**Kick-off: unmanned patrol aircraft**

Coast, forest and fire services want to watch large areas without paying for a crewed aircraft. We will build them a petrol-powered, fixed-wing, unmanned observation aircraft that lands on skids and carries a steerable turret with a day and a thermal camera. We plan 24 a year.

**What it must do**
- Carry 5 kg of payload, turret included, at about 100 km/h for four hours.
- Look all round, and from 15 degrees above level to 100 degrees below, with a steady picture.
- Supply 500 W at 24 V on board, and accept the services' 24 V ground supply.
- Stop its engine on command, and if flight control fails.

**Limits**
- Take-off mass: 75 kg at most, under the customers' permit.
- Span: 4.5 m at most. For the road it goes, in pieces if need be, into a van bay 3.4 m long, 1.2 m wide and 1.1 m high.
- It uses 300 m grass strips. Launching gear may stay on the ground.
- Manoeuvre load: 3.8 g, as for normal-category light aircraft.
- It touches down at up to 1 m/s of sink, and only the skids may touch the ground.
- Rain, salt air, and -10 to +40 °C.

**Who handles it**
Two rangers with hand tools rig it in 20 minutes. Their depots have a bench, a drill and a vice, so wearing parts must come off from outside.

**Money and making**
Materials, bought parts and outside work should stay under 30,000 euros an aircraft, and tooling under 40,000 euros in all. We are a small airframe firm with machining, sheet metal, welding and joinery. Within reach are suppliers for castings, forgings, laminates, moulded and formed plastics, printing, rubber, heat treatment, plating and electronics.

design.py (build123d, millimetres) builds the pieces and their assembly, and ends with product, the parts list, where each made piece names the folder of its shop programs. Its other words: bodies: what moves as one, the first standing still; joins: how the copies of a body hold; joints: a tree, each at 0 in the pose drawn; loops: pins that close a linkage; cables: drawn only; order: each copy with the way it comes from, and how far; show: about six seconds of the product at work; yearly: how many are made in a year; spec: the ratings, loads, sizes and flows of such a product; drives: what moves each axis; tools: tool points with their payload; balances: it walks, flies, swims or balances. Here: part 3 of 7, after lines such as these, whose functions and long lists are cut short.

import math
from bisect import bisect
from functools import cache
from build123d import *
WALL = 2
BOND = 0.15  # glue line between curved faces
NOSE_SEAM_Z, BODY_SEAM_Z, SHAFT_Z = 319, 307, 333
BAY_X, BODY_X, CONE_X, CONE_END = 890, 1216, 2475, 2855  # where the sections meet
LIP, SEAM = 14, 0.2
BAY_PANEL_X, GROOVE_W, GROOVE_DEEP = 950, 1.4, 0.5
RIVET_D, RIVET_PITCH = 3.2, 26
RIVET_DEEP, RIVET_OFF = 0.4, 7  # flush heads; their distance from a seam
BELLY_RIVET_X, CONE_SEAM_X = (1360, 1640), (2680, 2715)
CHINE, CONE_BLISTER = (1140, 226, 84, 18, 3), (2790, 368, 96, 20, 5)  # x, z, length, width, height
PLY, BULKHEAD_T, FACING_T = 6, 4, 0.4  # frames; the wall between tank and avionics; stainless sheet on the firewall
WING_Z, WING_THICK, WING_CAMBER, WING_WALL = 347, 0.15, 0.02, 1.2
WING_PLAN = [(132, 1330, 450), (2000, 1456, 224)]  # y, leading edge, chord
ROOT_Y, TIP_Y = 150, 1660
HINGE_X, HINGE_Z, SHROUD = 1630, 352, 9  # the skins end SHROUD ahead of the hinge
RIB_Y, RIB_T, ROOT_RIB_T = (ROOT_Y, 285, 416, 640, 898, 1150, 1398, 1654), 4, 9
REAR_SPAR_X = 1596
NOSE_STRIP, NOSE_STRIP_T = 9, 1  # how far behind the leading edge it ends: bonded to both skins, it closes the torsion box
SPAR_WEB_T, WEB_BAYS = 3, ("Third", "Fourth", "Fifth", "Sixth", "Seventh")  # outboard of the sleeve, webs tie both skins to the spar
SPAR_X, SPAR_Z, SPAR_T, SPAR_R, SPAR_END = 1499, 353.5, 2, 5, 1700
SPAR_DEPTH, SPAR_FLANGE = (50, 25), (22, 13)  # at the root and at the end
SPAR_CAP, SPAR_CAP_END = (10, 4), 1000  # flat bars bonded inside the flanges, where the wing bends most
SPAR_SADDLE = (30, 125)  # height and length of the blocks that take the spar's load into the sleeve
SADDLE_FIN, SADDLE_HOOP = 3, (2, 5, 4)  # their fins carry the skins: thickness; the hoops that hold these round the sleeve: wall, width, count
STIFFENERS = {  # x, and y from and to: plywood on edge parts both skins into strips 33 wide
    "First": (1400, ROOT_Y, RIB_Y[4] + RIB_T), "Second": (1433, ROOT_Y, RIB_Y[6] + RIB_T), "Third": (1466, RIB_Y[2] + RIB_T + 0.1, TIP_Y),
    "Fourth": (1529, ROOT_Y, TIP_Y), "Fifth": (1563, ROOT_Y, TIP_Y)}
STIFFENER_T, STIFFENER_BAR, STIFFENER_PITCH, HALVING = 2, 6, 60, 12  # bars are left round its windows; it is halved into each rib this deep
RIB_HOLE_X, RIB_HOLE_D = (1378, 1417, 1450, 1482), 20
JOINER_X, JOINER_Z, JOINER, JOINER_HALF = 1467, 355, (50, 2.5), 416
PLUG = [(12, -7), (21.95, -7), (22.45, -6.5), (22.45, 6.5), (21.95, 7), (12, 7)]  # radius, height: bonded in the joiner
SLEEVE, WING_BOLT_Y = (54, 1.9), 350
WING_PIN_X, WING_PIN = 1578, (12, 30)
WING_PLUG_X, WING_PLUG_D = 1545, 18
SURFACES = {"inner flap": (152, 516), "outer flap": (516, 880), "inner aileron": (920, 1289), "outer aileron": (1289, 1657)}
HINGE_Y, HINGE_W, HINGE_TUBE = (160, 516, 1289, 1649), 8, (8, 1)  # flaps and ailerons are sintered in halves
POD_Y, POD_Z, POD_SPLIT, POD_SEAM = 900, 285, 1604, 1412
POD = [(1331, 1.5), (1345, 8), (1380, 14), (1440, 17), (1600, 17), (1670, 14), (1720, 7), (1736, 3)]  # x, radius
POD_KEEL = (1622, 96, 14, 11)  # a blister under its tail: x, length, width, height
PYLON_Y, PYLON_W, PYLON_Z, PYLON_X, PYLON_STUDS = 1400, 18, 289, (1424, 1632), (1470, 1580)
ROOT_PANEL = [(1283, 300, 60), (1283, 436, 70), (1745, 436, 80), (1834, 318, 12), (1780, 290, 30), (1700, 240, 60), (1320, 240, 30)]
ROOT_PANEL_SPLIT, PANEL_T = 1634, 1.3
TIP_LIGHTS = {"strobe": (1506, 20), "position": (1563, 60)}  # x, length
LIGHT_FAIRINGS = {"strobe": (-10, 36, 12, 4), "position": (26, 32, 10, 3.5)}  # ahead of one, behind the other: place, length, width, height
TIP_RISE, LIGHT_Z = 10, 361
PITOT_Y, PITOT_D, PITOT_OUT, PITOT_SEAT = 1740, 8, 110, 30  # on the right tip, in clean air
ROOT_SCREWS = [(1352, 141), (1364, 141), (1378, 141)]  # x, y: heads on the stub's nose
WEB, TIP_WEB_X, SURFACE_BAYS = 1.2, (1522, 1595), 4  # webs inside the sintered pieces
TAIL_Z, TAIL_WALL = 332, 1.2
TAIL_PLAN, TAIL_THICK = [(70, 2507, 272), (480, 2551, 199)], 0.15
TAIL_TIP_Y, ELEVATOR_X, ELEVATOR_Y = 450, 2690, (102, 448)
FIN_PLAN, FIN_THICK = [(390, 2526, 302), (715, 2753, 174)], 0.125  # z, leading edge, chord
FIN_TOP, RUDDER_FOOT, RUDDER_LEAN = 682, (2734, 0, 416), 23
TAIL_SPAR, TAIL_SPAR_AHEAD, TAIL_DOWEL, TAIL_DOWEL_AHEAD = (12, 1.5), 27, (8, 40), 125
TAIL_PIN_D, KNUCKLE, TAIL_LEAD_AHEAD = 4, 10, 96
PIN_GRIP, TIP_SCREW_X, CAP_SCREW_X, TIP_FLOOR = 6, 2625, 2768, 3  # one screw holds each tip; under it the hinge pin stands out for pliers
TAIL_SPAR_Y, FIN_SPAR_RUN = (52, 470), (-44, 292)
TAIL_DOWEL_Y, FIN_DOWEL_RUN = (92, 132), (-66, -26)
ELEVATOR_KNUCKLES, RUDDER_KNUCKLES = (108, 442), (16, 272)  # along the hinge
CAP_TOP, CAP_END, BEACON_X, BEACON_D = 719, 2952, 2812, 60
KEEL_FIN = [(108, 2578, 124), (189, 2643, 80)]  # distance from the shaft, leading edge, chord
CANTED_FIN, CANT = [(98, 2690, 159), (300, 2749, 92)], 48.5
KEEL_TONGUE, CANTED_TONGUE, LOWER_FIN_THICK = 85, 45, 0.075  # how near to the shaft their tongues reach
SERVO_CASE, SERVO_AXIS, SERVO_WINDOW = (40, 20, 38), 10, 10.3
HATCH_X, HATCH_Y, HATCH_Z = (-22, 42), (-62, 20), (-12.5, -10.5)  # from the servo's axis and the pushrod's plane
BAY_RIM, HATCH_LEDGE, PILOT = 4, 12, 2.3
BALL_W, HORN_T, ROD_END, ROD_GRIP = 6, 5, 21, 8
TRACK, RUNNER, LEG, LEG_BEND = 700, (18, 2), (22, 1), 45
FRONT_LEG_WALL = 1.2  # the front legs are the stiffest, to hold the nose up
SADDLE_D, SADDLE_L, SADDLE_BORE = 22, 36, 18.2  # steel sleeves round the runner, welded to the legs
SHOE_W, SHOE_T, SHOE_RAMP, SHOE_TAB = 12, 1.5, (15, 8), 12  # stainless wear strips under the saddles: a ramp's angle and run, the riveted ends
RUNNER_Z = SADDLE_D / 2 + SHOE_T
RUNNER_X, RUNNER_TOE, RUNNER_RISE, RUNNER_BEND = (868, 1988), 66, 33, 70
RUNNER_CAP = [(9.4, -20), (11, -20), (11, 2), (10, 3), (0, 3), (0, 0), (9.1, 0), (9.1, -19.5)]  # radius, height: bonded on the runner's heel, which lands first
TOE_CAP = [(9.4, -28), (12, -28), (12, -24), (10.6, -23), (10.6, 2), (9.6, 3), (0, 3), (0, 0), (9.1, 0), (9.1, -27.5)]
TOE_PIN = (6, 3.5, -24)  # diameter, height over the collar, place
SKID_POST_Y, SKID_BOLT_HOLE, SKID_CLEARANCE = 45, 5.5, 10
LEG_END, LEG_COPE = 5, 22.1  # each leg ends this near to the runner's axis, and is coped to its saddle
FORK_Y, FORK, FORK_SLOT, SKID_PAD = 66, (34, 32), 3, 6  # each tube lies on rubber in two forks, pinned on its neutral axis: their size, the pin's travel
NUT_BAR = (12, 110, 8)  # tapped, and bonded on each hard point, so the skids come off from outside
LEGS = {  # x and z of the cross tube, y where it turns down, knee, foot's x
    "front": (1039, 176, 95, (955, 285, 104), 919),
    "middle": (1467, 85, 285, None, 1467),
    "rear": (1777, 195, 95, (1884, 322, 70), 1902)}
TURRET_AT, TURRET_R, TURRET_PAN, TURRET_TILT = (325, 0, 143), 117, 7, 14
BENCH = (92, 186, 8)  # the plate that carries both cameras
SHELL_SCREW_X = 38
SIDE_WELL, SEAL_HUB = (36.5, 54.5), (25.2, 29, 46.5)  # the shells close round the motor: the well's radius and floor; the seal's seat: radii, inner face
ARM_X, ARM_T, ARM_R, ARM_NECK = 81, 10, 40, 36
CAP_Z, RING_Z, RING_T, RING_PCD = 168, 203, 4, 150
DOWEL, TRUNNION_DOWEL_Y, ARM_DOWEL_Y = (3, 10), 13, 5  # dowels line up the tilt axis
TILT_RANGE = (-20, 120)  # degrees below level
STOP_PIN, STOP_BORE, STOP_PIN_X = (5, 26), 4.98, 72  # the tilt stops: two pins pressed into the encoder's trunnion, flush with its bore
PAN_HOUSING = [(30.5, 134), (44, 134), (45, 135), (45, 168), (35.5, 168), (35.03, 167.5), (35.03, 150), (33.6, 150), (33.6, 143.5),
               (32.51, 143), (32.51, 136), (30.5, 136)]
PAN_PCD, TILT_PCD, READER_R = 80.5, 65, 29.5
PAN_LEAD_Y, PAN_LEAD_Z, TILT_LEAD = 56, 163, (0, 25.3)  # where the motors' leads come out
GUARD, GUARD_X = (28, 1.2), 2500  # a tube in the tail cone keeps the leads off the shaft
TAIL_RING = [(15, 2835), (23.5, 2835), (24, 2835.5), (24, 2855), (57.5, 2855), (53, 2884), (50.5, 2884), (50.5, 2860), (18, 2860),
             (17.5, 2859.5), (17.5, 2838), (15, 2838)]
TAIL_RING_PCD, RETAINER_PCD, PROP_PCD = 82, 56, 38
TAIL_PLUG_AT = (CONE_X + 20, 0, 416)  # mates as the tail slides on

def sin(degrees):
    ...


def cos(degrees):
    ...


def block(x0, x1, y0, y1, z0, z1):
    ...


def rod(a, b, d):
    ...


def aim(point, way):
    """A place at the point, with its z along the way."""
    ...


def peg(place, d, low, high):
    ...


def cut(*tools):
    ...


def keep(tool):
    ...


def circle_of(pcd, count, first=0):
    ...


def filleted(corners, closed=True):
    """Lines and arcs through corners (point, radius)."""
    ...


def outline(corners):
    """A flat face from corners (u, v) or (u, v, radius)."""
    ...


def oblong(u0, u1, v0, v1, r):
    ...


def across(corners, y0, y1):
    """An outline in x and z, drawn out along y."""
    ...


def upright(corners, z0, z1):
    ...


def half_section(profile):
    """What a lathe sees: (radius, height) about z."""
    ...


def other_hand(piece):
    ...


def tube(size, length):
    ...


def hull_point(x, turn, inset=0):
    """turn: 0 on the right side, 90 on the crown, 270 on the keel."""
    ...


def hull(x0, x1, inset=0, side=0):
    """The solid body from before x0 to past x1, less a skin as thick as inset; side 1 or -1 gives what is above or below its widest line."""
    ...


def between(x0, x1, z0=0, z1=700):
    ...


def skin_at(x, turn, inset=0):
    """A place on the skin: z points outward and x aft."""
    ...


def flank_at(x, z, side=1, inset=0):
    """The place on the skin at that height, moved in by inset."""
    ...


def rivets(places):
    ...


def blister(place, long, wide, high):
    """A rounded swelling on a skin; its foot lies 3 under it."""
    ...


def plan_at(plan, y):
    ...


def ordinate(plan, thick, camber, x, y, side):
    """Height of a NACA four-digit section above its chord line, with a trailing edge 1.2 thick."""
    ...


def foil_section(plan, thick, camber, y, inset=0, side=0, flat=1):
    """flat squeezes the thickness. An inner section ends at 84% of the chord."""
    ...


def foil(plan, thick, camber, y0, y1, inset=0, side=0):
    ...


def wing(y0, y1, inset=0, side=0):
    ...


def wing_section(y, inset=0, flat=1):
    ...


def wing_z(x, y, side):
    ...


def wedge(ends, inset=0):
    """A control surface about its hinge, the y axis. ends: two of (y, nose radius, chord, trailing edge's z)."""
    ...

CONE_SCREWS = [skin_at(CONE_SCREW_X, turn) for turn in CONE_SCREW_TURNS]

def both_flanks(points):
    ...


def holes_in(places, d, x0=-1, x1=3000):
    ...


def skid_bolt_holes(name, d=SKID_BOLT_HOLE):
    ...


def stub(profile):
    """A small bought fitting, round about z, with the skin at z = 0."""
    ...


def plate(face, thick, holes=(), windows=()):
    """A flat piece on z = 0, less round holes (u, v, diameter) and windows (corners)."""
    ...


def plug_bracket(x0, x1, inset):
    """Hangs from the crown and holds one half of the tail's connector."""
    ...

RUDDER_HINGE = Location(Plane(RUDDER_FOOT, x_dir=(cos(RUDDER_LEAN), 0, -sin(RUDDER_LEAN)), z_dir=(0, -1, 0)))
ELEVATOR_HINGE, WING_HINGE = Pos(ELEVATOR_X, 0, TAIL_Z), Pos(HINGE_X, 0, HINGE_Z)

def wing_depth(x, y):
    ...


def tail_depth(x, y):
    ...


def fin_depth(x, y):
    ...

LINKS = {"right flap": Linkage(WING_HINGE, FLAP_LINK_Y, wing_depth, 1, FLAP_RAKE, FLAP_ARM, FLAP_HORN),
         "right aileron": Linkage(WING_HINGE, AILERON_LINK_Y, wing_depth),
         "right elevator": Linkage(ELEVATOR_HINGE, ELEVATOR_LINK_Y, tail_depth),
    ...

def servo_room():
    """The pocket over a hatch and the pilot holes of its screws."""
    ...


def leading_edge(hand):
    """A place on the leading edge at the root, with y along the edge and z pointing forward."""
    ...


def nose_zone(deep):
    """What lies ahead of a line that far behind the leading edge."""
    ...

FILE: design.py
@cache
def make_right_nose_strip():
    long = math.dist(*[(plan_at(WING_PLAN, y)[0], y) for y in (ROOT_Y, TIP_Y)])
    with BuildPart() as part:
        strip = (wing(ROOT_Y, TIP_Y, WING_WALL + 0.1) & nose_zone(NOSE_STRIP)) - wing(ROOT_Y - 1, TIP_Y + 1, WING_WALL + 0.1 + NOSE_STRIP_T)
        add((leading_edge(1).inverse() * strip) & block(-50, 50, 1, long - 1, -50, 50))  # its ends are trimmed square
    return part.part


def make_left_nose_strip():
    return other_hand(make_right_nose_strip())


def spar_depth(y, sizes=SPAR_DEPTH):
    return sizes[0] + (sizes[1] - sizes[0]) * (y - ROOT_Y) / (SPAR_END - ROOT_Y)


def spar_slot(y):
    half = spar_depth(y) / 2 + 0.1
    x0, x1, r = SPAR_X - 0.1, SPAR_X + spar_depth(y, SPAR_FLANGE) + 0.1, SPAR_R + SPAR_T
    return [(x0, SPAR_Z - half, r), (x1, SPAR_Z - half), (x1, SPAR_Z + half), (x0, SPAR_Z + half, r)]


def rib_thickness(k):
    return ROOT_RIB_T if k == 0 else PLY if k == len(RIB_Y) - 1 else RIB_T


def under_skin(x, y, side):
    """The height of a stiffener's edge, a glue line inside the skin."""
    def inside(at):
        slope = (wing_z(at + 0.05, y, side) - wing_z(at - 0.05, y, side)) / 0.1
        return side * wing_z(at, y, side) - (WING_WALL + 0.1) * math.hypot(1, slope)
    return side * min(inside(x - STIFFENER_T / 2), inside(x + STIFFENER_T / 2))


def rib(k):
    """Laid flat: x along the chord, y up."""
    y, thick = RIB_Y[k], rib_thickness(k)
    face = Plane.XZ.offset(-y - thick).to_local_coords(Face(wing_section(y + thick, WING_WALL + 0.1)))
    nose = plan_at(WING_PLAN, y)[0]
    seat = Plane.XZ.offset(-y - thick).to_local_coords(Face(wing_section(y + thick, WING_WALL + NOSE_STRIP_T + 0.18)))
    face -= outline(oblong(0, nose + NOSE_STRIP + 1.5, 300, 400, 0)) - seat  # room for the nose strip
    holes = [(WING_PLUG_X, JOINER_Z if k < 3 else SPAR_Z + 1, WING_PLUG_D if k == 0 else 14)]
    holes += [(JOINER_X, JOINER_Z, SLEEVE[0] + 0.15)] * (y <= JOINER_HALF)
    holes += [(x, WING_Z + 4, RIB_HOLE_D) for x in RIB_HOLE_X if x > nose + 28 and (y > JOINER_HALF or x < STIFFENERS["Second"][0])]
    holes += [(WING_PIN_X, JOINER_Z - 1, WING_PIN[0] + 0.05)] * (k == 0)
    half = STIFFENER_T / 2 + 0.1
    slots = [oblong(x - half, x + half, under_skin(x, y, 1) - HALVING, 400, 0) for x, y0, y1 in STIFFENERS.values() if y0 <= y < y1]
    return plate(face, thick, holes, slots + [spar_slot(y), oblong(REAR_SPAR_X, 1900, 300, 400, 0)])


def make_root_rib():
    return rib(0)


def make_second_rib():
    return rib(1)


def make_third_rib():
    return rib(2)


def make_fourth_rib():
    return rib(3)


def make_fifth_rib():
    return rib(4)


def make_sixth_rib():
    return rib(5)


def make_seventh_rib():
    return rib(6)


def make_tip_rib():
    return rib(7)


SPAR_HOLES = [(y, round(spar_depth(y + ROOT_Y) - 25)) for y in range(420, 1150, 62)]  # from the root, diameter


def make_main_spar():
    """A tapered channel along y, the flanges toward +x."""
    def section(y):
        half, x = spar_depth(y) / 2, spar_depth(y, SPAR_FLANGE)
        corners = [(x, half), (0, half, SPAR_R + SPAR_T), (0, -half, SPAR_R + SPAR_T), (x, -half), (x, SPAR_T - half),
                   (SPAR_T, SPAR_T - half, SPAR_R), (SPAR_T, half - SPAR_T, SPAR_R), (x, half - SPAR_T)]
        return Plane.XZ.offset(ROOT_Y - y) * outline(corners)
    with BuildPart() as part:
        loft([section(ROOT_Y), section(SPAR_END)], ruled=True)
        cut(*[rod((-1, y, 0), (SPAR_T + 1, y, 0), d) for y, d in SPAR_HOLES])
    return part.part


def make_spar_cap():
    with BuildPart() as part:
        Box(*SPAR_CAP, SPAR_CAP_END - ROOT_Y, align=(Align.CENTER, Align.CENTER, Align.MIN))
    return part.part


def spar_web(k):
    """Between rib k and the next, on the spar's front. Laid flat: x along the span, y up."""
    y0, y1 = RIB_Y[k] + rib_thickness(k) + 0.1, RIB_Y[k + 1] - 0.1
    edge = [(y, wing_z(SPAR_X - SPAR_WEB_T / 2, y, side) - side * (WING_WALL + 0.12)) for side in (-1, 1) for y in (y0, (y0 + y1) / 2, y1)[::-side]]
    return plate(outline(edge), SPAR_WEB_T, [(ROOT_Y + y, SPAR_Z, d) for y, d in SPAR_HOLES if y0 + d < ROOT_Y + y < y1 - d])


def make_third_web():
    return spar_web(2)


def make_fourth_web():
    return spar_web(3)


def make_fifth_web():
    return spar_web(4)


def make_sixth_web():
    return spar_web(5)


def make_seventh_web():
    return spar_web(6)


def stiffener(name):
    """Laid flat: x along the span, y up. It drops into the ribs' slots, and bridges the servo bays."""
    (x, y0, y1), bar = STIFFENERS[name], STIFFENER_BAR
    edges = [Edge.make_spline([(y0 + (y1 - y0) * k / 12, under_skin(x, y0 + (y1 - y0) * k / 12, side)) for k in range(13)]) for side in (1, -1)]
    face = Face(Wire(edges + [Edge.make_line(edges[0] @ end, edges[1] @ end) for end in (0, 1)]))
    notches = [(y - 0.1, y + rib_thickness(k) + 0.1, under_skin(x, y, 1) - HALVING + 0.1) for k, y in enumerate(RIB_Y) if y0 <= y < y1]
    for link in (LINKS["right flap"], LINKS["right aileron"]) if x > SPAR_X else ():
        at = link.bay.position
        notches.append((at.Y + HATCH_Y[0] - BAY_RIM, at.Y + HATCH_Y[1] + BAY_RIM + 1, at.Z + SERVO_CASE[1] / 2 + 4))
    windows, ends = [], [(y0, y0, 0)] + sorted(notches)
    for (_, start, _), (end, _, _) in zip(ends, ends[1:]):
        count = round((end - start) / STIFFENER_PITCH)
        for k in range(count):
            a, b = (start + bar / 2 + (end - start - bar) * (k + n) / count + way * bar / 2 for n, way in ((0, 1), (1, -1)))
            corners = [(y, under_skin(x, y, side) - side * bar, 4) for y, side in ((a, -1), (b, -1), (b, 1), (a, 1))]
            windows += [corners] * (corners[2][1] - corners[1][1] > 10)
    return plate(face, STIFFENER_T, [], windows + [oblong(a, b, 300, z, 0) for a, b, z in notches])


def make_first_stiffener():
    return stiffener("First")


def make_second_stiffener():
    return stiffener("Second")


def make_third_stiffener():
    return stiffener("Third")


def make_fourth_stiffener():
    return stiffener("Fourth")


def make_fifth_stiffener():
    return stiffener("Fifth")


def spar_saddle(k):
    """Between rib k and the next. It fills the gap from the sleeve to the spar's web, and its fins reach both skins."""
    (high, long), (wall, wide, count) = SPAR_SADDLE, SADDLE_HOOP
    y0 = (RIB_Y[k] + rib_thickness(k) + RIB_Y[k + 1] - long) / 2
    y1, face, axis = y0 + long, SPAR_X - 0.1, Location(Plane((JOINER_X, 0, JOINER_Z), x_dir=(-1, 0, 0), z_dir=(0, 1, 0)))
    hoops = [y0 + (long - wide) * n / (count - 1) for n in range(count)]
    with BuildPart() as part:
        add(block(JOINER_X + 22, face, y0, y1, SPAR_Z - high / 2, SPAR_Z + high / 2))
        add([block(x - SADDLE_FIN / 2, x + SADDLE_FIN / 2, y0, y1, 300, 400) for x in (JOINER_X, face - SADDLE_FIN / 2)])
        add([peg(axis, SLEEVE[0] + 2 * wall, y, y + wide) - peg(axis, SLEEVE[0] + 0.6, y, y + wide) for y in hoops])
        keep(wing(y0 - 1, y1 + 1, WING_WALL + 0.12))
        cut(peg(axis, SLEEVE[0] + 0.2, y0 - 1, y1 + 1), rod((JOINER_X, WING_BOLT_Y, 300), (JOINER_X, WING_BOLT_Y, JOINER_Z), 14))
    return part.part


@cache
def make_right_inner_saddle():
    return spar_saddle(0)


@cache
def make_right_outer_saddle():
    return spar_saddle(1)


def make_left_inner_saddle():
    return other_hand(make_right_inner_saddle())


def make_left_outer_saddle():
    return other_hand(make_right_outer_saddle())


def make_rear_spar():
    """Laid flat: x along the span, y up."""
    edge = [(y, wing_z(REAR_SPAR_X + RIB_T, y, side) - side * (WING_WALL + 0.15)) for side in (-1, 1) for y in (ROOT_Y, 900, TIP_Y)[::-side]]
    return plate(outline(edge), RIB_T)


def make_hinge_bracket():
    """About the hinge; its foot is bonded to the rear spar."""
    foot = REAR_SPAR_X + RIB_T - HINGE_X
    with BuildPart() as part:
        add(across([(foot, -10), (7, -6.5, 6), (7, 6.5, 6), (foot, 10)], -HINGE_W / 2, HINGE_W / 2))
        add(block(foot, foot + 3, -10, 10, -10, 10))
        cut(rod((0, -9, 0), (0, 9, 0), HINGE_TUBE[0] + 0.3))
    return part.part


def make_hinge_tube():
    """Shut in between root fairing and wing tip; with the wing off it draws out, and frees flap and aileron."""
    return tube(HINGE_TUBE, TIP_Y - ROOT_Y - 0.6)

def wing_surface(name):
    """Half a flap or aileron, in its place on the wing."""
    def end(y):
        nose, chord = plan_at(WING_PLAN, y)
        return y, min(wing_z(HINGE_X, y, 1) - HINGE_Z, wing_depth(0, y)) - 1.2, nose + chord - HINGE_X, WING_Z - HINGE_Z
    y0, y1 = SURFACES[name]
    links = [link for link in (LINKS["right flap"], LINKS["right aileron"]) if y0 < link.hinge.position.Y < y1]
    walls = [HINGE_W + 9 if y in (SURFACES["inner flap"][0], SURFACES["outer aileron"][1]) else 9 for y in (y0, y1)]
    with BuildPart() as part:
        add(WING_HINGE * wedge([end(y0), end(y1)]))
        room = WING_HINGE * wedge([end(y0 + walls[0]), end(y1 - walls[1])], WING_WALL)
        for link in links:
            room -= link.hinge * block(-40, 30, -BALL_W - HORN_T, 0, -40, 40)
        webs = [y0 + (y1 - y0) * k / SURFACE_BAYS for k in range(1, SURFACE_BAYS)]
        cut(room.cut(*[WING_HINGE * block(-40, 200, y, y + WEB, -40, 40) for y in webs]))
        add([link.horn() for link in links])
        cut(*[WING_HINGE * block(-40, 10, y - HINGE_W / 2 - 0.3, y + HINGE_W / 2 + 0.3, -40, 40) for y in HINGE_Y if y0 - 1 < y < y1 + 1])
        cut(WING_HINGE * rod((0, y0, 0), (0, y1, 0), HINGE_TUBE[0] + 0.3), WING_HINGE * rod((24, y0, -2), (24, y1, -2), 6.1))
    return part.part


@cache
def make_right_inner_flap():
    return wing_surface("inner flap")


@cache
def make_right_outer_flap():
    return wing_surface("outer flap")


@cache
def make_right_inner_aileron():
    return wing_surface("inner aileron")


@cache
def make_right_outer_aileron():
    return wing_surface("outer aileron")


def make_left_inner_flap():
    return other_hand(make_right_inner_flap())


def make_left_outer_flap():
    return other_hand(make_right_outer_flap())


def make_left_inner_aileron():
    return other_hand(make_right_inner_aileron())


def make_left_outer_aileron():
    return other_hand(make_right_outer_aileron())


PITOT = aim((plan_at(WING_PLAN, PITOT_Y)[0], PITOT_Y, WING_Z + TIP_RISE * (PITOT_Y - TIP_Y) / (WING_PLAN[1][0] - TIP_Y)), (-1, 0, 0))


def lens_outline(name, shrink):
    long, wide = TIP_LIGHTS[name][1] / 2 - shrink, 8 - shrink * 0.8
    return outline(oblong(-long, long, -wide, wide, wide / 2)) if name == "strobe" else Face(Wire.make_ellipse(long, wide))


def light_place(name, side=1):
    return Location(Plane((TIP_LIGHTS[name][0], side * WING_PLAN[1][0], LIGHT_Z), x_dir=(1, 0, 0), z_dir=(0, side, 0)))


@cache
def wing_tip():
    def section(y, inset=0, flat=1):
        return Pos(0, 0, TIP_RISE * (y - TIP_Y) / (tip - TIP_Y)) * wing_section(y, inset, flat)
    tip = WING_PLAN[1][0]
    with BuildPart() as part:
        add(Solid.make_loft([section(y, flat=flat) for y, flat in ((TIP_Y, 1), (tip - 16, 1), (tip - 8, 0.93), (tip - 3, 0.8), (tip, 0.62))], ruled=True))
        lead_way = rod((TIP_WEB_X[0] - 1, tip - 38, LIGHT_Z), (TIP_WEB_X[0] + 3, tip - 38, LIGHT_Z), 14)
        solid = [block(x, x + WEB, TIP_Y, end, 300, 400) - lead_way for x, end in zip(TIP_WEB_X, (tip, tip - 60))]
        solid += [rod((x, tip - 12, LIGHT_Z), (x, tip, LIGHT_Z), 13) for x, _ in TIP_LIGHTS.values()]
        rooms = [section(y, WING_WALL, flat) for y, flat in ((TIP_Y + 4, 1), (tip - 16, 1), (tip - 8, 0.92), (tip - 4, 0.8))]
        cut(Solid.make_loft(rooms, ruled=True).cut(*solid))
        cut(across(spar_slot(TIP_Y), TIP_Y - 1, TIP_Y + 5), rod((WING_PLUG_X, TIP_Y - 1, SPAR_Z + 1), (WING_PLUG_X, TIP_Y + 5, SPAR_Z + 1), 14))
        cut(*[rod((x, tip - 13, LIGHT_Z), (x, tip + 1, LIGHT_Z), 8.1) for x, _ in TIP_LIGHTS.values()])
        for name, (shift, *size) in LIGHT_FAIRINGS.items():
            add(blister(light_place(name) * Pos(shift, 0), *size) - light_place(name) * Solid.extrude(Pos(0, 0, -4) * lens_outline(name, -0.2), (0, 0, 12)))
        add(Pos(TIP_LIGHTS["position"][0] - 4, tip - 17, wing_z(TIP_LIGHTS["position"][0], tip, 1) + TIP_RISE - 1) * Solid.make_cone(7, 5, 7))  # static wick's boss
    return part.part


def make_right_wing_tip():
    with BuildPart() as part:
        add(wing_tip())
        add(peg(PITOT, PITOT_D + 5, 2 - PITOT_SEAT, 4))
        cut(peg(PITOT, PITOT_D + 0.1, -PITOT_SEAT, 5), peg(PITOT * Pos(0, 0, PITOT.position.X - TIP_WEB_X[0]), 8, -4, 2))  # its seat, and its lead's way
    return part.part


def make_left_wing_tip():
    return other_hand(wing_tip())


def make_pitot():
    """Points along z, with the total pressure's hole in its nose and four static holes eight diameters behind it."""
    r = PITOT_D / 2
    with BuildPart() as part:
        revolve(half_section([(0, -PITOT_SEAT), (r, -PITOT_SEAT), (r, PITOT_OUT - 8, 12), (1.5, PITOT_OUT), (1, PITOT_OUT), (1, PITOT_OUT - 12), (0, PITOT_OUT - 12)]), Axis.Z)
        cut(*[peg(aim((0, 0, PITOT_OUT - 8 * PITOT_D), (cos(turn), sin(turn), 0)), 1, r - 1.5, r + 1) for turn in range(45, 360, 90)])
    return part.part


def tip_light(name):
    """Its lens stands on z = 0."""
    with BuildPart() as part:
        for z, shrink in ((0, 0), (4, 1.5), (6, 5)):
            with BuildSketch(Plane.XY.offset(z)):
                add(lens_outline(name, shrink))
        loft(ruled=True)
        add(peg(Pos(), 8, -14, 0))
    return part.part


@cache
def root_fairing():
    """A panel on the body's side with the stub that the wing meets."""
    x0, x1 = ROOT_PANEL[0][0] - 5, ROOT_PANEL[3][0] + 5
    y = ROOT_Y - SEAM
    pins = [(JOINER_X, JOINER_Z, SLEEVE[0] + 0.2), (WING_PLUG_X, JOINER_Z, WING_PLUG_D + 0.1), (WING_PIN_X, JOINER_Z - 1, WING_PIN[0] + 0.2)]
    with BuildPart() as part:
        add(hull(x0, x1, -PANEL_T) & across(ROOT_PANEL, 0, 200))
        add(Solid.make_loft([wing_section(100, -13), wing_section(y)], ruled=True))
        solid = [rod((x, 90, z), (x, y, z), d + 9) for x, z, d in pins] + [between(ROOT_PANEL_SPLIT - 2, ROOT_PANEL_SPLIT + 2)]
        cut(Solid.make_loft([wing_section(100, 0.1), wing_section(y - 2.5, 2)], ruled=True).cut(*solid))
        add([peg(Pos(x, v, wing_z(x, v, 1)), 5, -1, 4.5) for x, v in ROOT_SCREWS])
        cut(hull(x0, x1, -BOND))
        cut(*[rod((x, 90, z), (x, y + 1, z), d) for x, z, d in pins])
        dots = [(x0 + 13, z) for z in range(300, 380, RIVET_PITCH)] + [(x, z) for x in range(1345, 1690, 2 * RIVET_PITCH) for z in (249, 430)]
        cut(*rivets(flank_at(x, z, 1, -PANEL_T) for x, z in dots))
    return part.part


def fairing_length(x0, x1):
    with BuildPart() as part:
        add(root_fairing() & between(x0, x1))
    return part.part


@cache
def make_right_front_fairing():
    return fairing_length(0, ROOT_PANEL_SPLIT - SEAM)


@cache
def make_right_rear_fairing():
    return fairing_length(ROOT_PANEL_SPLIT, CONE_X)


def make_left_front_fairing():
    return other_hand(make_right_front_fairing())


def make_left_rear_fairing():
    return other_hand(make_right_rear_fairing())


def wing_slice(y, half, inset):
    """The wing's section at y, drawn out straight to both sides of y = 0."""
    return Solid.extrude(Pos(0, -y - half, 0) * Face(wing_section(y, inset)), (0, 2 * half, 0))


def strut(rows, wide):
    """A streamlined blade through rows of (z, from x, to x)."""
    return Solid.make_loft([Pos((a + b) / 2, 0, z) * Wire.make_ellipse((b - a) / 2, wide / 2) for z, a, b in rows], ruled=True)


def pod_body(inset):
    rows = [(x, r - inset) for x, r in POD if r > 2 * inset + 1]
    edge = Edge.make_spline([(x, 0, r) for x, r in rows])
    axis = [(rows[-1][0], 0, rows[-1][1]), (rows[-1][0], 0, 0), (rows[0][0], 0, 0), (rows[0][0], 0, rows[0][1])]
    side = Face(Wire([edge] + [Edge.make_line(p, q) for p, q in zip(axis, axis[1:])]))
    return Pos(0, 0, POD_Z) * Solid.revolve(side.rotate(Axis.X, 180), 360, Axis.X)


def make_pod_nose():
    """The slim fairing under each wing, about y = 0."""
    with BuildPart() as part:
        add(pod_body(0) & between(0, POD_SPLIT))
        add(strut([(POD_Z + 10, 1450, POD_SPLIT - 4), (WING_Z, 1440, POD_SPLIT - 4)], 9))
        cut(pod_body(1.2) & between(0, POD_SPLIT - 3), rod((POD_SPLIT - 4, 0, POD_Z), (POD_SPLIT, 0, POD_Z), 20.2), wing_slice(POD_Y, 20, -0.12))
        cut(between(POD_SEAM - GROOVE_W / 2, POD_SEAM + GROOVE_W / 2) - pod_body(0.3))
    return part.part


def make_pod_tail():
    """With the fixed trailing edge between flap and aileron, which the hinge tube runs through."""
    half, foot = (SURFACES["inner aileron"][0] - SURFACES["outer flap"][1]) / 2 - 1, REAR_SPAR_X + RIB_T
    with BuildPart() as part:
        keel = blister(Pos(POD_KEEL[0], 0, POD_Z - 14) * Rot(180, 0, 0), *POD_KEEL[1:])
        add([shape & between(POD_SPLIT, CONE_X) for shape in (pod_body(0), keel)])
        add(strut([(POD_Z + 4, 1628, 1730), (300, 1628, 1742), (WING_Z - 2, 1624, 1690)], 9))
        add([wing_slice(POD_Y, half, 0) & between(HINGE_X - SHROUD + 0.3, CONE_X), block(foot, HINGE_X, -half, half, HINGE_Z - 14, HINGE_Z + 14)])
        add(rod((POD_SPLIT - 3, 0, POD_Z), (POD_SPLIT + 1, 0, POD_Z), 20))
        cut(pod_body(1.2) & between(POD_SPLIT + 3, CONE_X), rod((POD_SPLIT - 4, 0, POD_Z), (POD_SPLIT + 4, 0, POD_Z), 14))
        cut(rod((HINGE_X, -20, HINGE_Z), (HINGE_X, 20, HINGE_Z), HINGE_TUBE[0] + 0.3), rod((HINGE_X + 24, -20, HINGE_Z - 1), (HINGE_X + 24, 20, HINGE_Z - 1), 16))
    return part.part


def make_outer_fairing():
    (x0, x1), z = PYLON_X, PYLON_Z
    rows = [(z, x0 + 14, x1 - 22), (z + 10, x0, x1), (WING_Z - 4, x0 + 18, x1 - 24)]
    with BuildPart() as part:
        add(strut(rows, PYLON_W))
        cut(strut([(z + 10, x0 + 12, x1 - 12), (WING_Z - 3, x0 + 30, x1 - 36)], PYLON_W - 2.6))
        add([Pos(x, 0, z - 13) * Solid.make_cone(2, 5, 14) for x in PYLON_STUDS])
        add([upright(oblong(x - 7, x + 7, -PYLON_W / 2, PYLON_W / 2, 2), z - 1, z + 7) for x in PYLON_STUDS])  # the studs' brackets
        cut(wing_slice(PYLON_Y, 20, -0.12))
    return part.part


def make_wing_joiner():
    with BuildPart() as part:
        add(tube(JOINER, 2 * JOINER_HALF))
        cut(*[rod((0, -30, JOINER_HALF + y), (0, -15, JOINER_HALF + y), 6.6) for y in (-WING_BOLT_Y, WING_BOLT_Y)])
    return part.part


def make_joiner_plug():
    with BuildPart() as part:
        revolve(half_section(PLUG), Axis.Z)
        cut(rod((0, -30, 0), (0, 0, 0), 6))
    return part.part


def make_body_sleeve():
    return tube(SLEEVE, 2 * ROOT_Y - 1)


def make_wing_sleeve():
    with BuildPart() as part:
        add(tube(SLEEVE, JOINER_HALF + RIB_T - ROOT_Y))
        cut(rod((0, -30, WING_BOLT_Y - ROOT_Y), (0, -15, WING_BOLT_Y - ROOT_Y), 6.6))
    return part.part


def make_wing_socket():
    return stub([(0, -12), (WING_PLUG_D / 2, -12), (WING_PLUG_D / 2, 0), (6.1, 0), (6.1, -9), (0, -9)])


def make_wing_plug():
    return stub([(0, -8), (6, -8), (6, 0), (WING_PLUG_D / 2 - 0.05, 0), (WING_PLUG_D / 2 - 0.05, 16), (0, 16)])


# ================================================================ tail
TIP_SCREW, CAP_SCREW = aim((TIP_SCREW_X, TAIL_TIP_Y, TAIL_Z), (0, 1, 0)), Pos(CAP_SCREW_X, 0, FIN_TOP)
ELEVATOR_PIN_RUN = (ELEVATOR_KNUCKLES[0] - 2.8, TAIL_TIP_Y + PIN_GRIP)
RUDDER_PIN_RUN = (RUDDER_KNUCKLES[0] - 2.8, round((FIN_TOP - RUDDER_FOOT[2]) / cos(RUDDER_LEAN)) + PIN_GRIP)


def tip_screw_hole(place):
    return peg(place, 3.3, -1, TIP_FLOOR + 1) + peg(place, 6.4, TIP_FLOOR, 45)


def cone(inset):
    return hull(CONE_X, CONE_END, inset)


def tailplane_foil(y0, y1, inset=0):
    return Pos(0, 0, TAIL_Z) * foil(TAIL_PLAN, TAIL_THICK, 0, y0, y1, inset)


def fin_foil(z0, z1, inset=0):
    return Plane.XZ * foil(FIN_PLAN, FIN_THICK, 0, z0, z1, inset)


def along(hinge, ahead, run, d):
    """A round bar parallel to a hinge, ahead of it."""
    return hinge * rod((-ahead, run[0], 0), (-ahead, run[1], 0), d)


def fixed_surface(outer, inner, hinge, depth, span, knuckles, link, spar_run, dowel_run, tip_screw):
    """What fin and tailplane share: a hollow foil with a cove, two knuckles, a rib, a servo bay and seats for spar, dowel and the tip's screw."""
    radii = [depth(0, y) + 0.3 for y in span]
    with BuildPart() as part:
        add(outer)
        cove = Solid.make_cone(*radii, span[1] - span[0], Plane((0, span[0], 0), z_dir=(0, 1, 0)))
        cut(hinge * block(-5.5, 200, *span, -40, 40), hinge * cove)
        add([hinge * across([(-radii[0] - 2, -5), (5, -5, 4.5), (5, 5, 4.5), (-radii[0] - 2, 5)], y - KNUCKLE / 2, y + KNUCKLE / 2) for y in knuckles])
        solid = [link.opening(BAY_RIM, -30, 30), along(hinge, TAIL_DOWEL_AHEAD, (dowel_run[0], dowel_run[1] + 5), TAIL_DOWEL[0] + 8), cone(-6)]
        solid += [peg(tip_screw, 8, -14, 0), hinge * block(-400, 0, dowel_run[1] + 40, dowel_run[1] + 40 + WEB, -40, 40)]
        cut((inner & hinge * block(-400, -radii[0] - 2, -200, 600, -40, 40)).cut(*solid))
        cut(link.opening(0.3, -30, HATCH_Z[1]), *[link.bay * tool for tool in servo_room()], link.horn_notch())
        cut(link.bay * rod((HATCH_X[0] + 8, HATCH_Y[0] - 8, 5.5), (HATCH_X[0] + 8, HATCH_Y[1] + 8, 5.5), 6))  # the servo's lead
        cut(cone(-BOND))
        cut(along(hinge, TAIL_SPAR_AHEAD, spar_run, TAIL_SPAR[0] + 0.15), along(hinge, TAIL_DOWEL_AHEAD, dowel_run, TAIL_DOWEL[0] + 0.1))
        cut(peg(tip_screw, PILOT, -12, 1))
        cut(along(hinge, 0, (knuckles[0] - 3, span[1]), TAIL_PIN_D + 0.3), along(hinge, TAIL_LEAD_AHEAD, (dowel_run[0] - 20, dowel_run[1] + 45), 10))
    return part.part


def moving_surface(hinge, ends, knuckles, link, limits):
    """Rudder or elevator: a hollow wedge, notched for the knuckles, with its horn."""
    with BuildPart() as part:
        add(hinge * wedge(ends))
        solid = [hinge * block(-40, 14, y - KNUCKLE / 2 - 4, y + KNUCKLE / 2 + 4, -40, 40) for y in knuckles]
        cut((hinge * wedge(ends, TAIL_WALL) & limits(3)).cut(link.hinge * block(-40, 26, -BALL_W - HORN_T, 0, -40, 40), *solid))
        keep(limits(0))
        add(link.horn())
        cut(*[hinge * block(-40, 8, y - KNUCKLE / 2 - 0.3, y + KNUCKLE / 2 + 0.3, -40, 40) for y in knuckles])
        run = (ends[0][0], ends[1][0])
        cut(along(hinge, 0, run, TAIL_PIN_D + 0.3), along(hinge, -20, run, 5))
    return part.part


@cache
def make_right_tailplane():
    return fixed_surface(tailplane_foil(TAIL_PLAN[0][0], TAIL_TIP_Y), tailplane_foil(TAIL_PLAN[0][0], TAIL_TIP_Y - 4, TAIL_WALL), ELEVATOR_HINGE,
                         tail_depth, (TAIL_PLAN[0][0] - 1, TAIL_TIP_Y + 1), ELEVATOR_KNUCKLES, LINKS["right elevator"], TAIL_SPAR_Y, TAIL_DOWEL_Y, TIP_SCREW)


@cache
def make_right_elevator():
    ends = [(y, tail_depth(0, y) - 0.7, sum(plan_at(TAIL_PLAN, y)) - ELEVATOR_X, 0) for y in (ELEVATOR_Y[0] - 5, ELEVATOR_Y[1] + 5)]
    return moving_surface(ELEVATOR_HINGE, ends, ELEVATOR_KNUCKLES, LINKS["right elevator"], lambda wall: block(0, 3000, ELEVATOR_Y[0] + wall, ELEVATOR_Y[1] - wall, 0, 500))


def make_left_tailplane():
    return other_hand(make_right_tailplane())


def make_left_elevator():
    return other_hand(make_right_elevator())


def make_tailplane_tip():
    """The same on both sides: about the tailplane's chord plane, with a small end plate above and below."""
    tip = TAIL_PLAN[1][0]
    with BuildPart() as part:
        add(foil(TAIL_PLAN, TAIL_THICK, 0, TAIL_TIP_Y, tip))
        fillet(part.faces().sort_by(Axis.Y)[-1].edges().filter_by(GeomType.LINE), 0.5)
        add([Pos(0, tip - 9, 0) * strut([(0, 2560, 2668), (way * 38, 2590, 2680)], 7) for way in (1, -1)])
        bosses = [rod((x, TAIL_TIP_Y, 0), (x, tip, 0), 10) for x in (TIP_SCREW_X, ELEVATOR_X)]
        cut(foil(TAIL_PLAN, TAIL_THICK, 0, TAIL_TIP_Y + 3, tip - 14, 1.5).cut(*bosses))
        cut(tip_screw_hole(Pos(0, 0, -TAIL_Z) * TIP_SCREW), along(Pos(ELEVATOR_X, 0, 0), 0, (TAIL_TIP_Y, ELEVATOR_PIN_RUN[1] + 0.2), TAIL_PIN_D + 0.3))
        cut(rod((ELEVATOR_X - TAIL_SPAR_AHEAD, TAIL_TIP_Y, 0), (ELEVATOR_X - TAIL_SPAR_AHEAD, TAIL_SPAR_Y[1] + 1, 0), TAIL_SPAR[0] + 0.15))
        cut(rod((2600, TAIL_TIP_Y, 0), (2600, TAIL_TIP_Y + 5, 0), 8))
    return part.part


def make_fin():
    rows = [(x, hull_point(x, 90).Z + 2.5) for x in range(2610, 2700, RIVET_PITCH)] + [(x, FIN_TOP - 2.2) for x in (2770, 2796)]
    with BuildPart() as part:
        add(fixed_surface(fin_foil(FIN_PLAN[0][0], FIN_TOP), fin_foil(FIN_PLAN[0][0], FIN_TOP - 4, TAIL_WALL), RUDDER_HINGE, fin_depth, (-70, 330),
                          RUDDER_KNUCKLES, LINKS["rudder"], (FIN_SPAR_RUN[0], FIN_SPAR_RUN[1] + 10), FIN_DOWEL_RUN, CAP_SCREW))
        cut(*rivets(aim((x, ordinate(FIN_PLAN, FIN_THICK, 0, x, z, side), z), (0, side, 0)) for x, z in rows for side in (1, -1)))
    return part.part


def make_rudder():
    def end(y):
        point = (RUDDER_HINGE * Pos(0, y, 0)).position
        (z0, a0, c0), (z1, a1, c1) = FIN_PLAN
        lean = (a1 + c1 - a0 - c0) / (z1 - z0)
        chord = (sum(plan_at(FIN_PLAN, point.Z)) - point.X) / (cos(RUDDER_LEAN) + lean * sin(RUDDER_LEAN))
        return y, fin_depth(0, y) - 0.7, chord, 0

    def limits(wall):
        foot = [(x, hull_point(x, 90).Z + 4.5 + wall) for x in (RUDDER_FOOT[0] - 25, RUDDER_FOOT[0] + 50, CONE_END)]
        return across(foot + [(3000, foot[-1][1]), (3000, FIN_TOP - 3.5 - wall), (foot[0][0], FIN_TOP - 3.5 - wall)], -50, 50)
    return moving_surface(RUDDER_HINGE, [end(-20), end(325)], RUDDER_KNUCKLES, LINKS["rudder"], limits)


def make_fin_cap():
    with BuildPart() as part:
        add(fin_foil(FIN_TOP, CAP_TOP - 12))
        x0, z = plan_at(FIN_PLAN, CAP_TOP - 14)[0] - 1, CAP_TOP - 11
        lens = [(x0, 1), (x0 + 14, 9), (x0 + 60, 16), (BEACON_X + 40, 15), (CAP_END - 40, 8), (CAP_END, 1.5)]  # x, half width
        add(Solid.make_loft([Plane.YZ.offset(x) * Pos(0, z, 0) * Wire.make_ellipse(half, half * 0.62) for x, half in lens]))
        add([rod((BEACON_X, 0, z), (BEACON_X, 0, CAP_TOP + 1), 40), blister(Pos(BEACON_X + 36, 0, CAP_TOP - 2), 26, 12, 4)])
        cut(along(RUDDER_HINGE, TAIL_SPAR_AHEAD, (200, FIN_SPAR_RUN[1] + 1), TAIL_SPAR[0] + 0.15), rod((BEACON_X, 0, FIN_TOP + 6), (BEACON_X, 0, CAP_TOP + 2), 14.1))
        cut(block(BEACON_X, BEACON_X + 17, -4, 4, FIN_TOP + 12, CAP_TOP - 9))  # from the spar's bore to the aerial
        cut(tip_screw_hole(CAP_SCREW), along(RUDDER_HINGE, 0, (200, RUDDER_PIN_RUN[1] + 0.2), TAIL_PIN_D + 0.3))
    return part.part


def make_fin_aerial():
    r = BEACON_D / 2
    return stub([(0, -10), (7, -10), (7, 0), (r - 5, 0), (r + 1, 5, 4), (r - 3, 35, 16), (0, 35)])


def fin_way(plan):
    """Along a lower fin's trailing edge, which is the way it slides into the cone."""
    (y0, *a), (y1, *b) = plan
    return Vector((sum(b) - sum(a)) / (y1 - y0), 1, 0)


def fin_slot(plan, start):
    foot = Pos(fin_way(plan) * (start - plan[0][0])) * foil_section(plan, LOWER_FIN_THICK, 0, plan[0][0], -0.12)
    return Solid.extrude(Face(foot), fin_way(plan) * (plan[0][0] - start + 10))


def lower_fin(plan, start):
    """Along y from the propeller shaft."""
    root, tip = (foil_section(plan, LOWER_FIN_THICK, 0, row[0]) for row in plan)
    return Solid.make_loft([Pos(fin_way(plan) * (start - plan[0][0])) * root, root, tip], ruled=True)


LOWER_FINS = [Pos(0, 0, SHAFT_Z) * Rot(turn - 90, 0, 0) for turn in (0, CANT, -CANT)]
LOWER_FIN_PLANS = [(KEEL_FIN, KEEL_TONGUE)] + 2 * [(CANTED_FIN, CANTED_TONGUE)]


def make_keel_fin():
    with BuildPart() as part:
        add(lower_fin(KEEL_FIN, KEEL_TONGUE))
    return part.part


def make_canted_fin():
    with BuildPart() as part:
        add(lower_fin(CANTED_FIN, CANTED_TONGUE))
        rows = [(y, *plan_at(CANTED_FIN, max(y, CANTED_FIN[0][0]))) for y in (CANTED_TONGUE - 1, CANTED_FIN[0][0], CANTED_FIN[1][0] - 20)]
        cut(Solid.make_loft([Plane.XZ.offset(-y) * Pos(nose + 0.38 * chord, 0) * Wire.make_ellipse(0.32 * chord, 0.035 * chord - 1.1) for y, nose, chord in rows], ruled=True))
    return part.part


def make_tail_cone():
    fins = [(place, *row) for place, row in zip(LOWER_FINS, LOWER_FIN_PLANS)]
    spars = [(RUDDER_HINGE, FIN_SPAR_RUN[0], FIN_DOWEL_RUN[0], 1)] + [(ELEVATOR_HINGE, TAIL_SPAR_Y[0], TAIL_DOWEL_Y[0], way) for way in (1, -1)]
    seats = [(hinge, ahead, way, start, d) for hinge, spar, dowel, way in spars
             for ahead, start, d in ((TAIL_SPAR_AHEAD, spar, TAIL_SPAR[0] + 0.15), (TAIL_DOWEL_AHEAD, dowel, TAIL_DOWEL[0] + 0.1))]
    with BuildPart() as part:
        add(cone(0) & between(CONE_X + SEAM, CONE_END))
        cut(*[between(x - GROOVE_W / 2, x + GROOVE_W / 2, CONE_BLISTER[1]) - cone(GROOVE_DEEP) for x in CONE_SEAM_X])
        add([blister(place, *CONE_BLISTER[2:]) for place in both_flanks([CONE_BLISTER[:2]])])
        solid = [along(hinge, ahead, (way * (start - 3), way * (start + 70)), d + 8) for hinge, ahead, way, start, d in seats]
        solid += [place * block(plan[0][1] - 9, plan[0][1] + plan[0][2] + 5, start - 2, 140, -9, 9) for place, plan, start in fins]
        x = ELEVATOR_X - TAIL_SPAR_AHEAD
        solid += [between(x - 2, x + 2) - rod((x - 9, 0, SHAFT_Z), (x + 9, 0, SHAFT_Z), 120)]  # ring frame that carries the spars' seats
        solid += [rod((GUARD_X, 0, SHAFT_Z), (CONE_END, 0, SHAFT_Z), GUARD[0]), plug_bracket(TAIL_PLUG_AT[0] + SEAM, TAIL_PLUG_AT[0] + 10, WALL / 2)]
        solid += [block(at, at + 8, -1, 1, 200, SHAFT_Z) for at in (GUARD_X, x - 4)]  # the guard's struts
        solid += [rod((TAIL_RING[0][1] - 3, 0, SHAFT_Z), (CONE_END, 0, SHAFT_Z), 2 * TAIL_RING[2][0] + 4)]
        cut((cone(WALL) & between(CONE_X - 1, CONE_END - 8)).cut(*solid))
        cut(rod((GUARD_X, 0, SHAFT_Z), (CONE_END, 0, SHAFT_Z), GUARD[0] - 2 * GUARD[1]))
        cut(*[along(hinge, ahead, (way * start, way * (start + 80)), d) for hinge, ahead, way, start, d in seats])
        cut(*[along(hinge, TAIL_LEAD_AHEAD, (way * (dowel - 20), way * (dowel + 60)), 10) for hinge, _, dowel, way in spars])
        cut(along(RUDDER_HINGE, TAIL_SPAR_AHEAD, (FIN_SPAR_RUN[0] - 8, FIN_SPAR_RUN[0] + 1), 8))  # the fin aerial's lead runs up the spar
        cut(*[place * fin_slot(plan, start) for place, plan, start in fins])
        cut(rod((TAIL_RING[0][1] - 1, 0, SHAFT_Z), (CONE_END, 0, SHAFT_Z), 2 * TAIL_RING[2][0] + 0.2), *holes_in(CONE_SCREWS, 4.5))
        cut(*[rod((CONE_END - 9, y, SHAFT_Z + z), (CONE_END, y, SHAFT_Z + z), 5) for y, z in circle_of(TAIL_RING_PCD, 6, 90)])
        cut(*rivets(skin_at(x, turn) for x, turns in ((CONE_SEAM_X[0] - RIVET_OFF, (30, 50, 70, 110, 130, 150)), (2845, range(15, 180, 30))) for turn in turns))
    return part.part


def make_tail_spar():
    return tube(TAIL_SPAR, TAIL_SPAR_Y[1] - TAIL_SPAR_Y[0])


def make_fin_spar():
    return tube(TAIL_SPAR, FIN_SPAR_RUN[1] - FIN_SPAR_RUN[0])


def hinge_pin(run):
    with BuildPart() as part:
        Cylinder(TAIL_PIN_D / 2, run[1] - run[0], align=(Align.CENTER, Align.CENTER, Align.MIN))
    return part.part


def make_elevator_pin():
    return hinge_pin(ELEVATOR_PIN_RUN)


def make_rudder_pin():
    return hinge_pin(RUDDER_PIN_RUN)


# ================================================================ skids
def leg_points(name):
    """The right half of a cross tube, from where it turns down to its end on the saddle."""
    x, z, y, knee, foot_x = LEGS[name]
    foot = Vector(foot_x, TRACK / 2, RUNNER_Z)
    points = [Vector(x, y, z)] + ([Vector(knee)] if knee else [])
    return points + [foot + (points[-1] - foot).normalized() * LEG_END]


def cross_tube_points(name):
    right = leg_points(name)
    return [Vector(p.X, -p.Y, p.Z) for p in right[::-1]] + right


def runner_points():
    x0, x1 = RUNNER_X
    return [Vector(x0 - RUNNER_TOE * cos(RUNNER_RISE), 0, RUNNER_TOE * sin(RUNNER_RISE)), Vector(x0, 0, 0), Vector(x1, 0, 0)]


def bent_tube(points, size, radius):
    path = filleted([(p, radius * (0 < k < len(points) - 1)) for k, p in enumerate(points)], closed=False)
    with BuildPart() as part:
        with BuildSketch(Plane(points[0], z_dir=points[1] - points[0])):
            Circle(size[0] / 2)
            Circle(size[0] / 2 - size[1], mode=Mode.SUBTRACT)
        sweep(path=path)
    return part.part


def saddle_places(name):
    return [aim((LEGS[name][4] - SADDLE_L / 2, side * TRACK / 2, RUNNER_Z), (1, 0, 0)) for side in (1, -1)]


def leg_size(name):
    return (LEG[0], FRONT_LEG_WALL) if name == "front" else LEG


def cross_tube(name):
    x, z = LEGS[name][:2]
    with BuildPart() as part:
        add(bent_tube(cross_tube_points(name), leg_size(name), LEG_BEND))
        cut(*[rod((x - 20, y, z), (x + 20, y, z), 5.2) for y in (-FORK_Y, FORK_Y)])
        cut(*[peg(place, LEG_COPE, 0, SADDLE_L) for place in saddle_places(name)])
    return part.part


def make_front_cross_tube():
    return cross_tube("front")


def make_middle_cross_tube():
    return cross_tube("middle")


def make_rear_cross_tube():
    return cross_tube("rear")


SHOE_FLAT = SADDLE_L / 2 + 0.5
SHOE_RIVET_X = SHOE_FLAT + SHOE_RAMP[1] + SHOE_TAB / 2
SHOE_RIVETS = [LEGS[name][4] + way * SHOE_RIVET_X for name in LEGS for way in (-1, 1)]


def make_runner():
    with BuildPart() as part:
        add(bent_tube(runner_points(), RUNNER, RUNNER_BEND))
        cut(*bores([(x, 0) for x in SHOE_RIVETS], 3.3, -RUNNER[0], 0))
    return part.part


def make_skid_shoe():
    """Under a saddle, with both ends cranked up to the runner. The saddle lies on z = 0."""
    t, rise, shift = SHOE_T, (SADDLE_D - RUNNER[0]) / 2, SHOE_T * sin(SHOE_RAMP[0] / 2) / cos(SHOE_RAMP[0] / 2)
    x0, x1 = SHOE_FLAT, SHOE_FLAT + rise * cos(SHOE_RAMP[0]) / sin(SHOE_RAMP[0])
    end = SHOE_RIVET_X + SHOE_TAB / 2
    right = [(x0, 0, t), (x1, rise, 2 * t), (end, rise), (end, rise - t), (x1 + shift, rise - t, t), (x0 + shift, -t, 2 * t)]
    with BuildPart() as part:
        add(across(right + [(-x, *rest) for x, *rest in right[::-1]], -SHOE_W / 2, SHOE_W / 2))
        cut(*bores([(-SHOE_RIVET_X, 0), (SHOE_RIVET_X, 0)], 3.3, -t, rise))
    return part.part


def make_shoe_rivet():
    """As set; its head lies on z = 0."""
    back = -SHOE_T - RUNNER[1] - 0.2
    return stub([(0, back - 3.2), (1.7, back - 3.2), (2.3, back - 1.3), (1.6, back), (1.6, 0), (3.35, 0), (3.35, 0.45), (1, 1.3), (0, 1.3)])


def make_runner_cap():
    return stub(RUNNER_CAP)


def make_toe_cap():
    """With the head of a pin on its upper side, which lies toward -y."""
    d, high, z = TOE_PIN
    with BuildPart() as part:
        revolve(half_section(TOE_CAP), Axis.Z)
        add(aim((0, -TOE_CAP[1][0] + 2, z), (0, -1, 0)) * Solid.revolve(half_section([(0, 0), (d / 2, 0), (d / 2, high + 2, 1.5), (0, high + 2)]), 360, Axis.Z))
    return part.part


def make_saddle():
    return tube((SADDLE_D, (SADDLE_D - SADDLE_BORE) / 2), SADDLE_L)


def post_seat(name):
    """The post's underside, where the pads are squeezed by a tenth."""
    return LEGS[name][1] + LEG[0] / 2 + 0.9 * SKID_PAD

def skid_post(name):
    """Bolted to the hard point before its cross tube goes into the forks."""
    x, z = LEGS[name][:2]
    keel, seat, half, (long, wide) = hull_point(x, 270).Z, post_seat(name), FORK_Y + FORK[1] / 2, FORK
    fork = [(x - long / 2, z - 10, 5), (x + long / 2, z - 10, 5), (x + long / 2, seat + 4), (x + 12, seat + 10), (x - 12, seat + 10), (x - long / 2, seat + 4)]
    with BuildPart() as part:
        add(upright(oblong(x - 12, x + 12, -half, half, 3), seat, keel + 30))
        add([across(fork, y - wide / 2, y + wide / 2) for y in (-FORK_Y, FORK_Y)])
        if name == "front":
            add(upright(oblong(x - 17, x + 17, -SKID_POST_Y - 17, SKID_POST_Y + 17, 16), keel - 4, keel + 30))
        cut(hull(BODY_X + SEAM, CONE_X - SEAM, -0.12, -1) if name == "rear" else hull(x - 20, x + 20, -0.12))
        cut(block(x - LEG[0] / 2 - 0.1, x + LEG[0] / 2 + 0.1, -100, 100, z - 20, seat), *skid_bolt_holes(name))
        cut(*[Solid.extrude(Plane.YZ.offset(x - long) * outline(oblong(y - 2.6, y + 2.6, z - 2.6, z + FORK_SLOT + 2.6, 2.6)), (2 * long, 0, 0)) for y in (-FORK_Y, FORK_Y)])
    return part.part


def make_skid_pad():
    return plate(outline(oblong(-LEG[0] / 2 + 1, LEG[0] / 2 - 1, -FORK[1] / 2, FORK[1] / 2, 2)), SKID_PAD)


def make_nut_bar():
    with BuildPart() as part:
        Box(*NUT_BAR, align=(Align.CENTER, Align.CENTER, Align.MIN))
        cut(*bores([(0, -SKID_POST_Y), (0, SKID_POST_Y)], 5, 0, NUT_BAR[2]))
    return part.part


def make_front_skid_post():
    return skid_post("front")


def make_middle_skid_post():
    return skid_post("middle")


def make_rear_skid_post():
    return skid_post("rear")


# ================================================================ turret
TURRET = Pos(TURRET_AT)
YOKE = TURRET * Rot(0, 0, TURRET_PAN)
BALL = YOKE * Rot(TURRET_TILT, 0, 0)
TILT_AXIS = Plane.YZ.location  # round pieces are drawn about z
SIDES = (Pos(), Rot(0, 0, 180))  # motor side, encoder side
TRUNNION_SCREWS = [(y, 0) for y in (-21.75, 21.75)]
SHELL_SCREWS = [(x, way) for way in (-1, 1) for x in (-SHELL_SCREW_X, SHELL_SCREW_X)]
CAMERA_SCREWS = {"day": [(x, y) for x in (-34, 34) for y in (-48, 32)], "thermal": [(x, y) for x in (-34, 34) for y in (-34, 46)]}
READER_SCREWS = [(-6.5, READER_R), (6.5, READER_R)]
CHEEK_SCREWS = [(-33, 0), (33, 0)]
BRIDGE_SCREWS = [(way * (ARM_X + ARM_T / 2), y) for way in (1, -1) for y in (-13, 13)]
BRIDGE_DOWELS = [(way * (ARM_X + ARM_T / 2), y) for way in (1, -1) for y in (-ARM_DOWEL_Y, ARM_DOWEL_Y)]
TRUNNION_DOWELS = [(-TRUNNION_DOWEL_Y, 0), (TRUNNION_DOWEL_Y, 0)]
STOP_WAYS = [aim((0, 0, STOP_PIN_X), (*way, 0)) for way in circle_of(2, 2, sum(TILT_RANGE) / 2)]  # in mid range the pins lie level
CAP_SCREWS, BAR_SCREWS = circle_of(PAN_PCD, 3, 30), circle_of(PAN_PCD, 2)
STEM_SCREWS, SLIP_RING_SCREWS = circle_of(36, 4, 45), circle_of(21, 2)
CHEEK_SEAT, SHELL_SEAT, CAP_SEAT = ARM_X + ARM_T + 6, BENCH[1] / 2 + 6, CAP_Z + 10  # where the screws' heads bear
SEAL_X = SEAL_HUB[2] + 3


def bores(points, d, z0, z1):
    return [rod((*p, z0), (*p, z1), d) for p in points]


def turned(profile, *holes):
    with BuildPart() as part:
        revolve(half_section(profile), Axis.Z)
        if holes:
            cut(*holes)
    return part.part


def ring(inner, outer, z0, z1, edge=0):
    return turned(oblong(inner / 2, outer / 2, z0, z1, edge))


def make_pan_housing():
    return turned(PAN_HOUSING, *bores(CAP_SCREWS, 3, CAP_Z - 10, CAP_Z), rod((0, 30, PAN_LEAD_Z), (0, 50, PAN_LEAD_Z), 5))
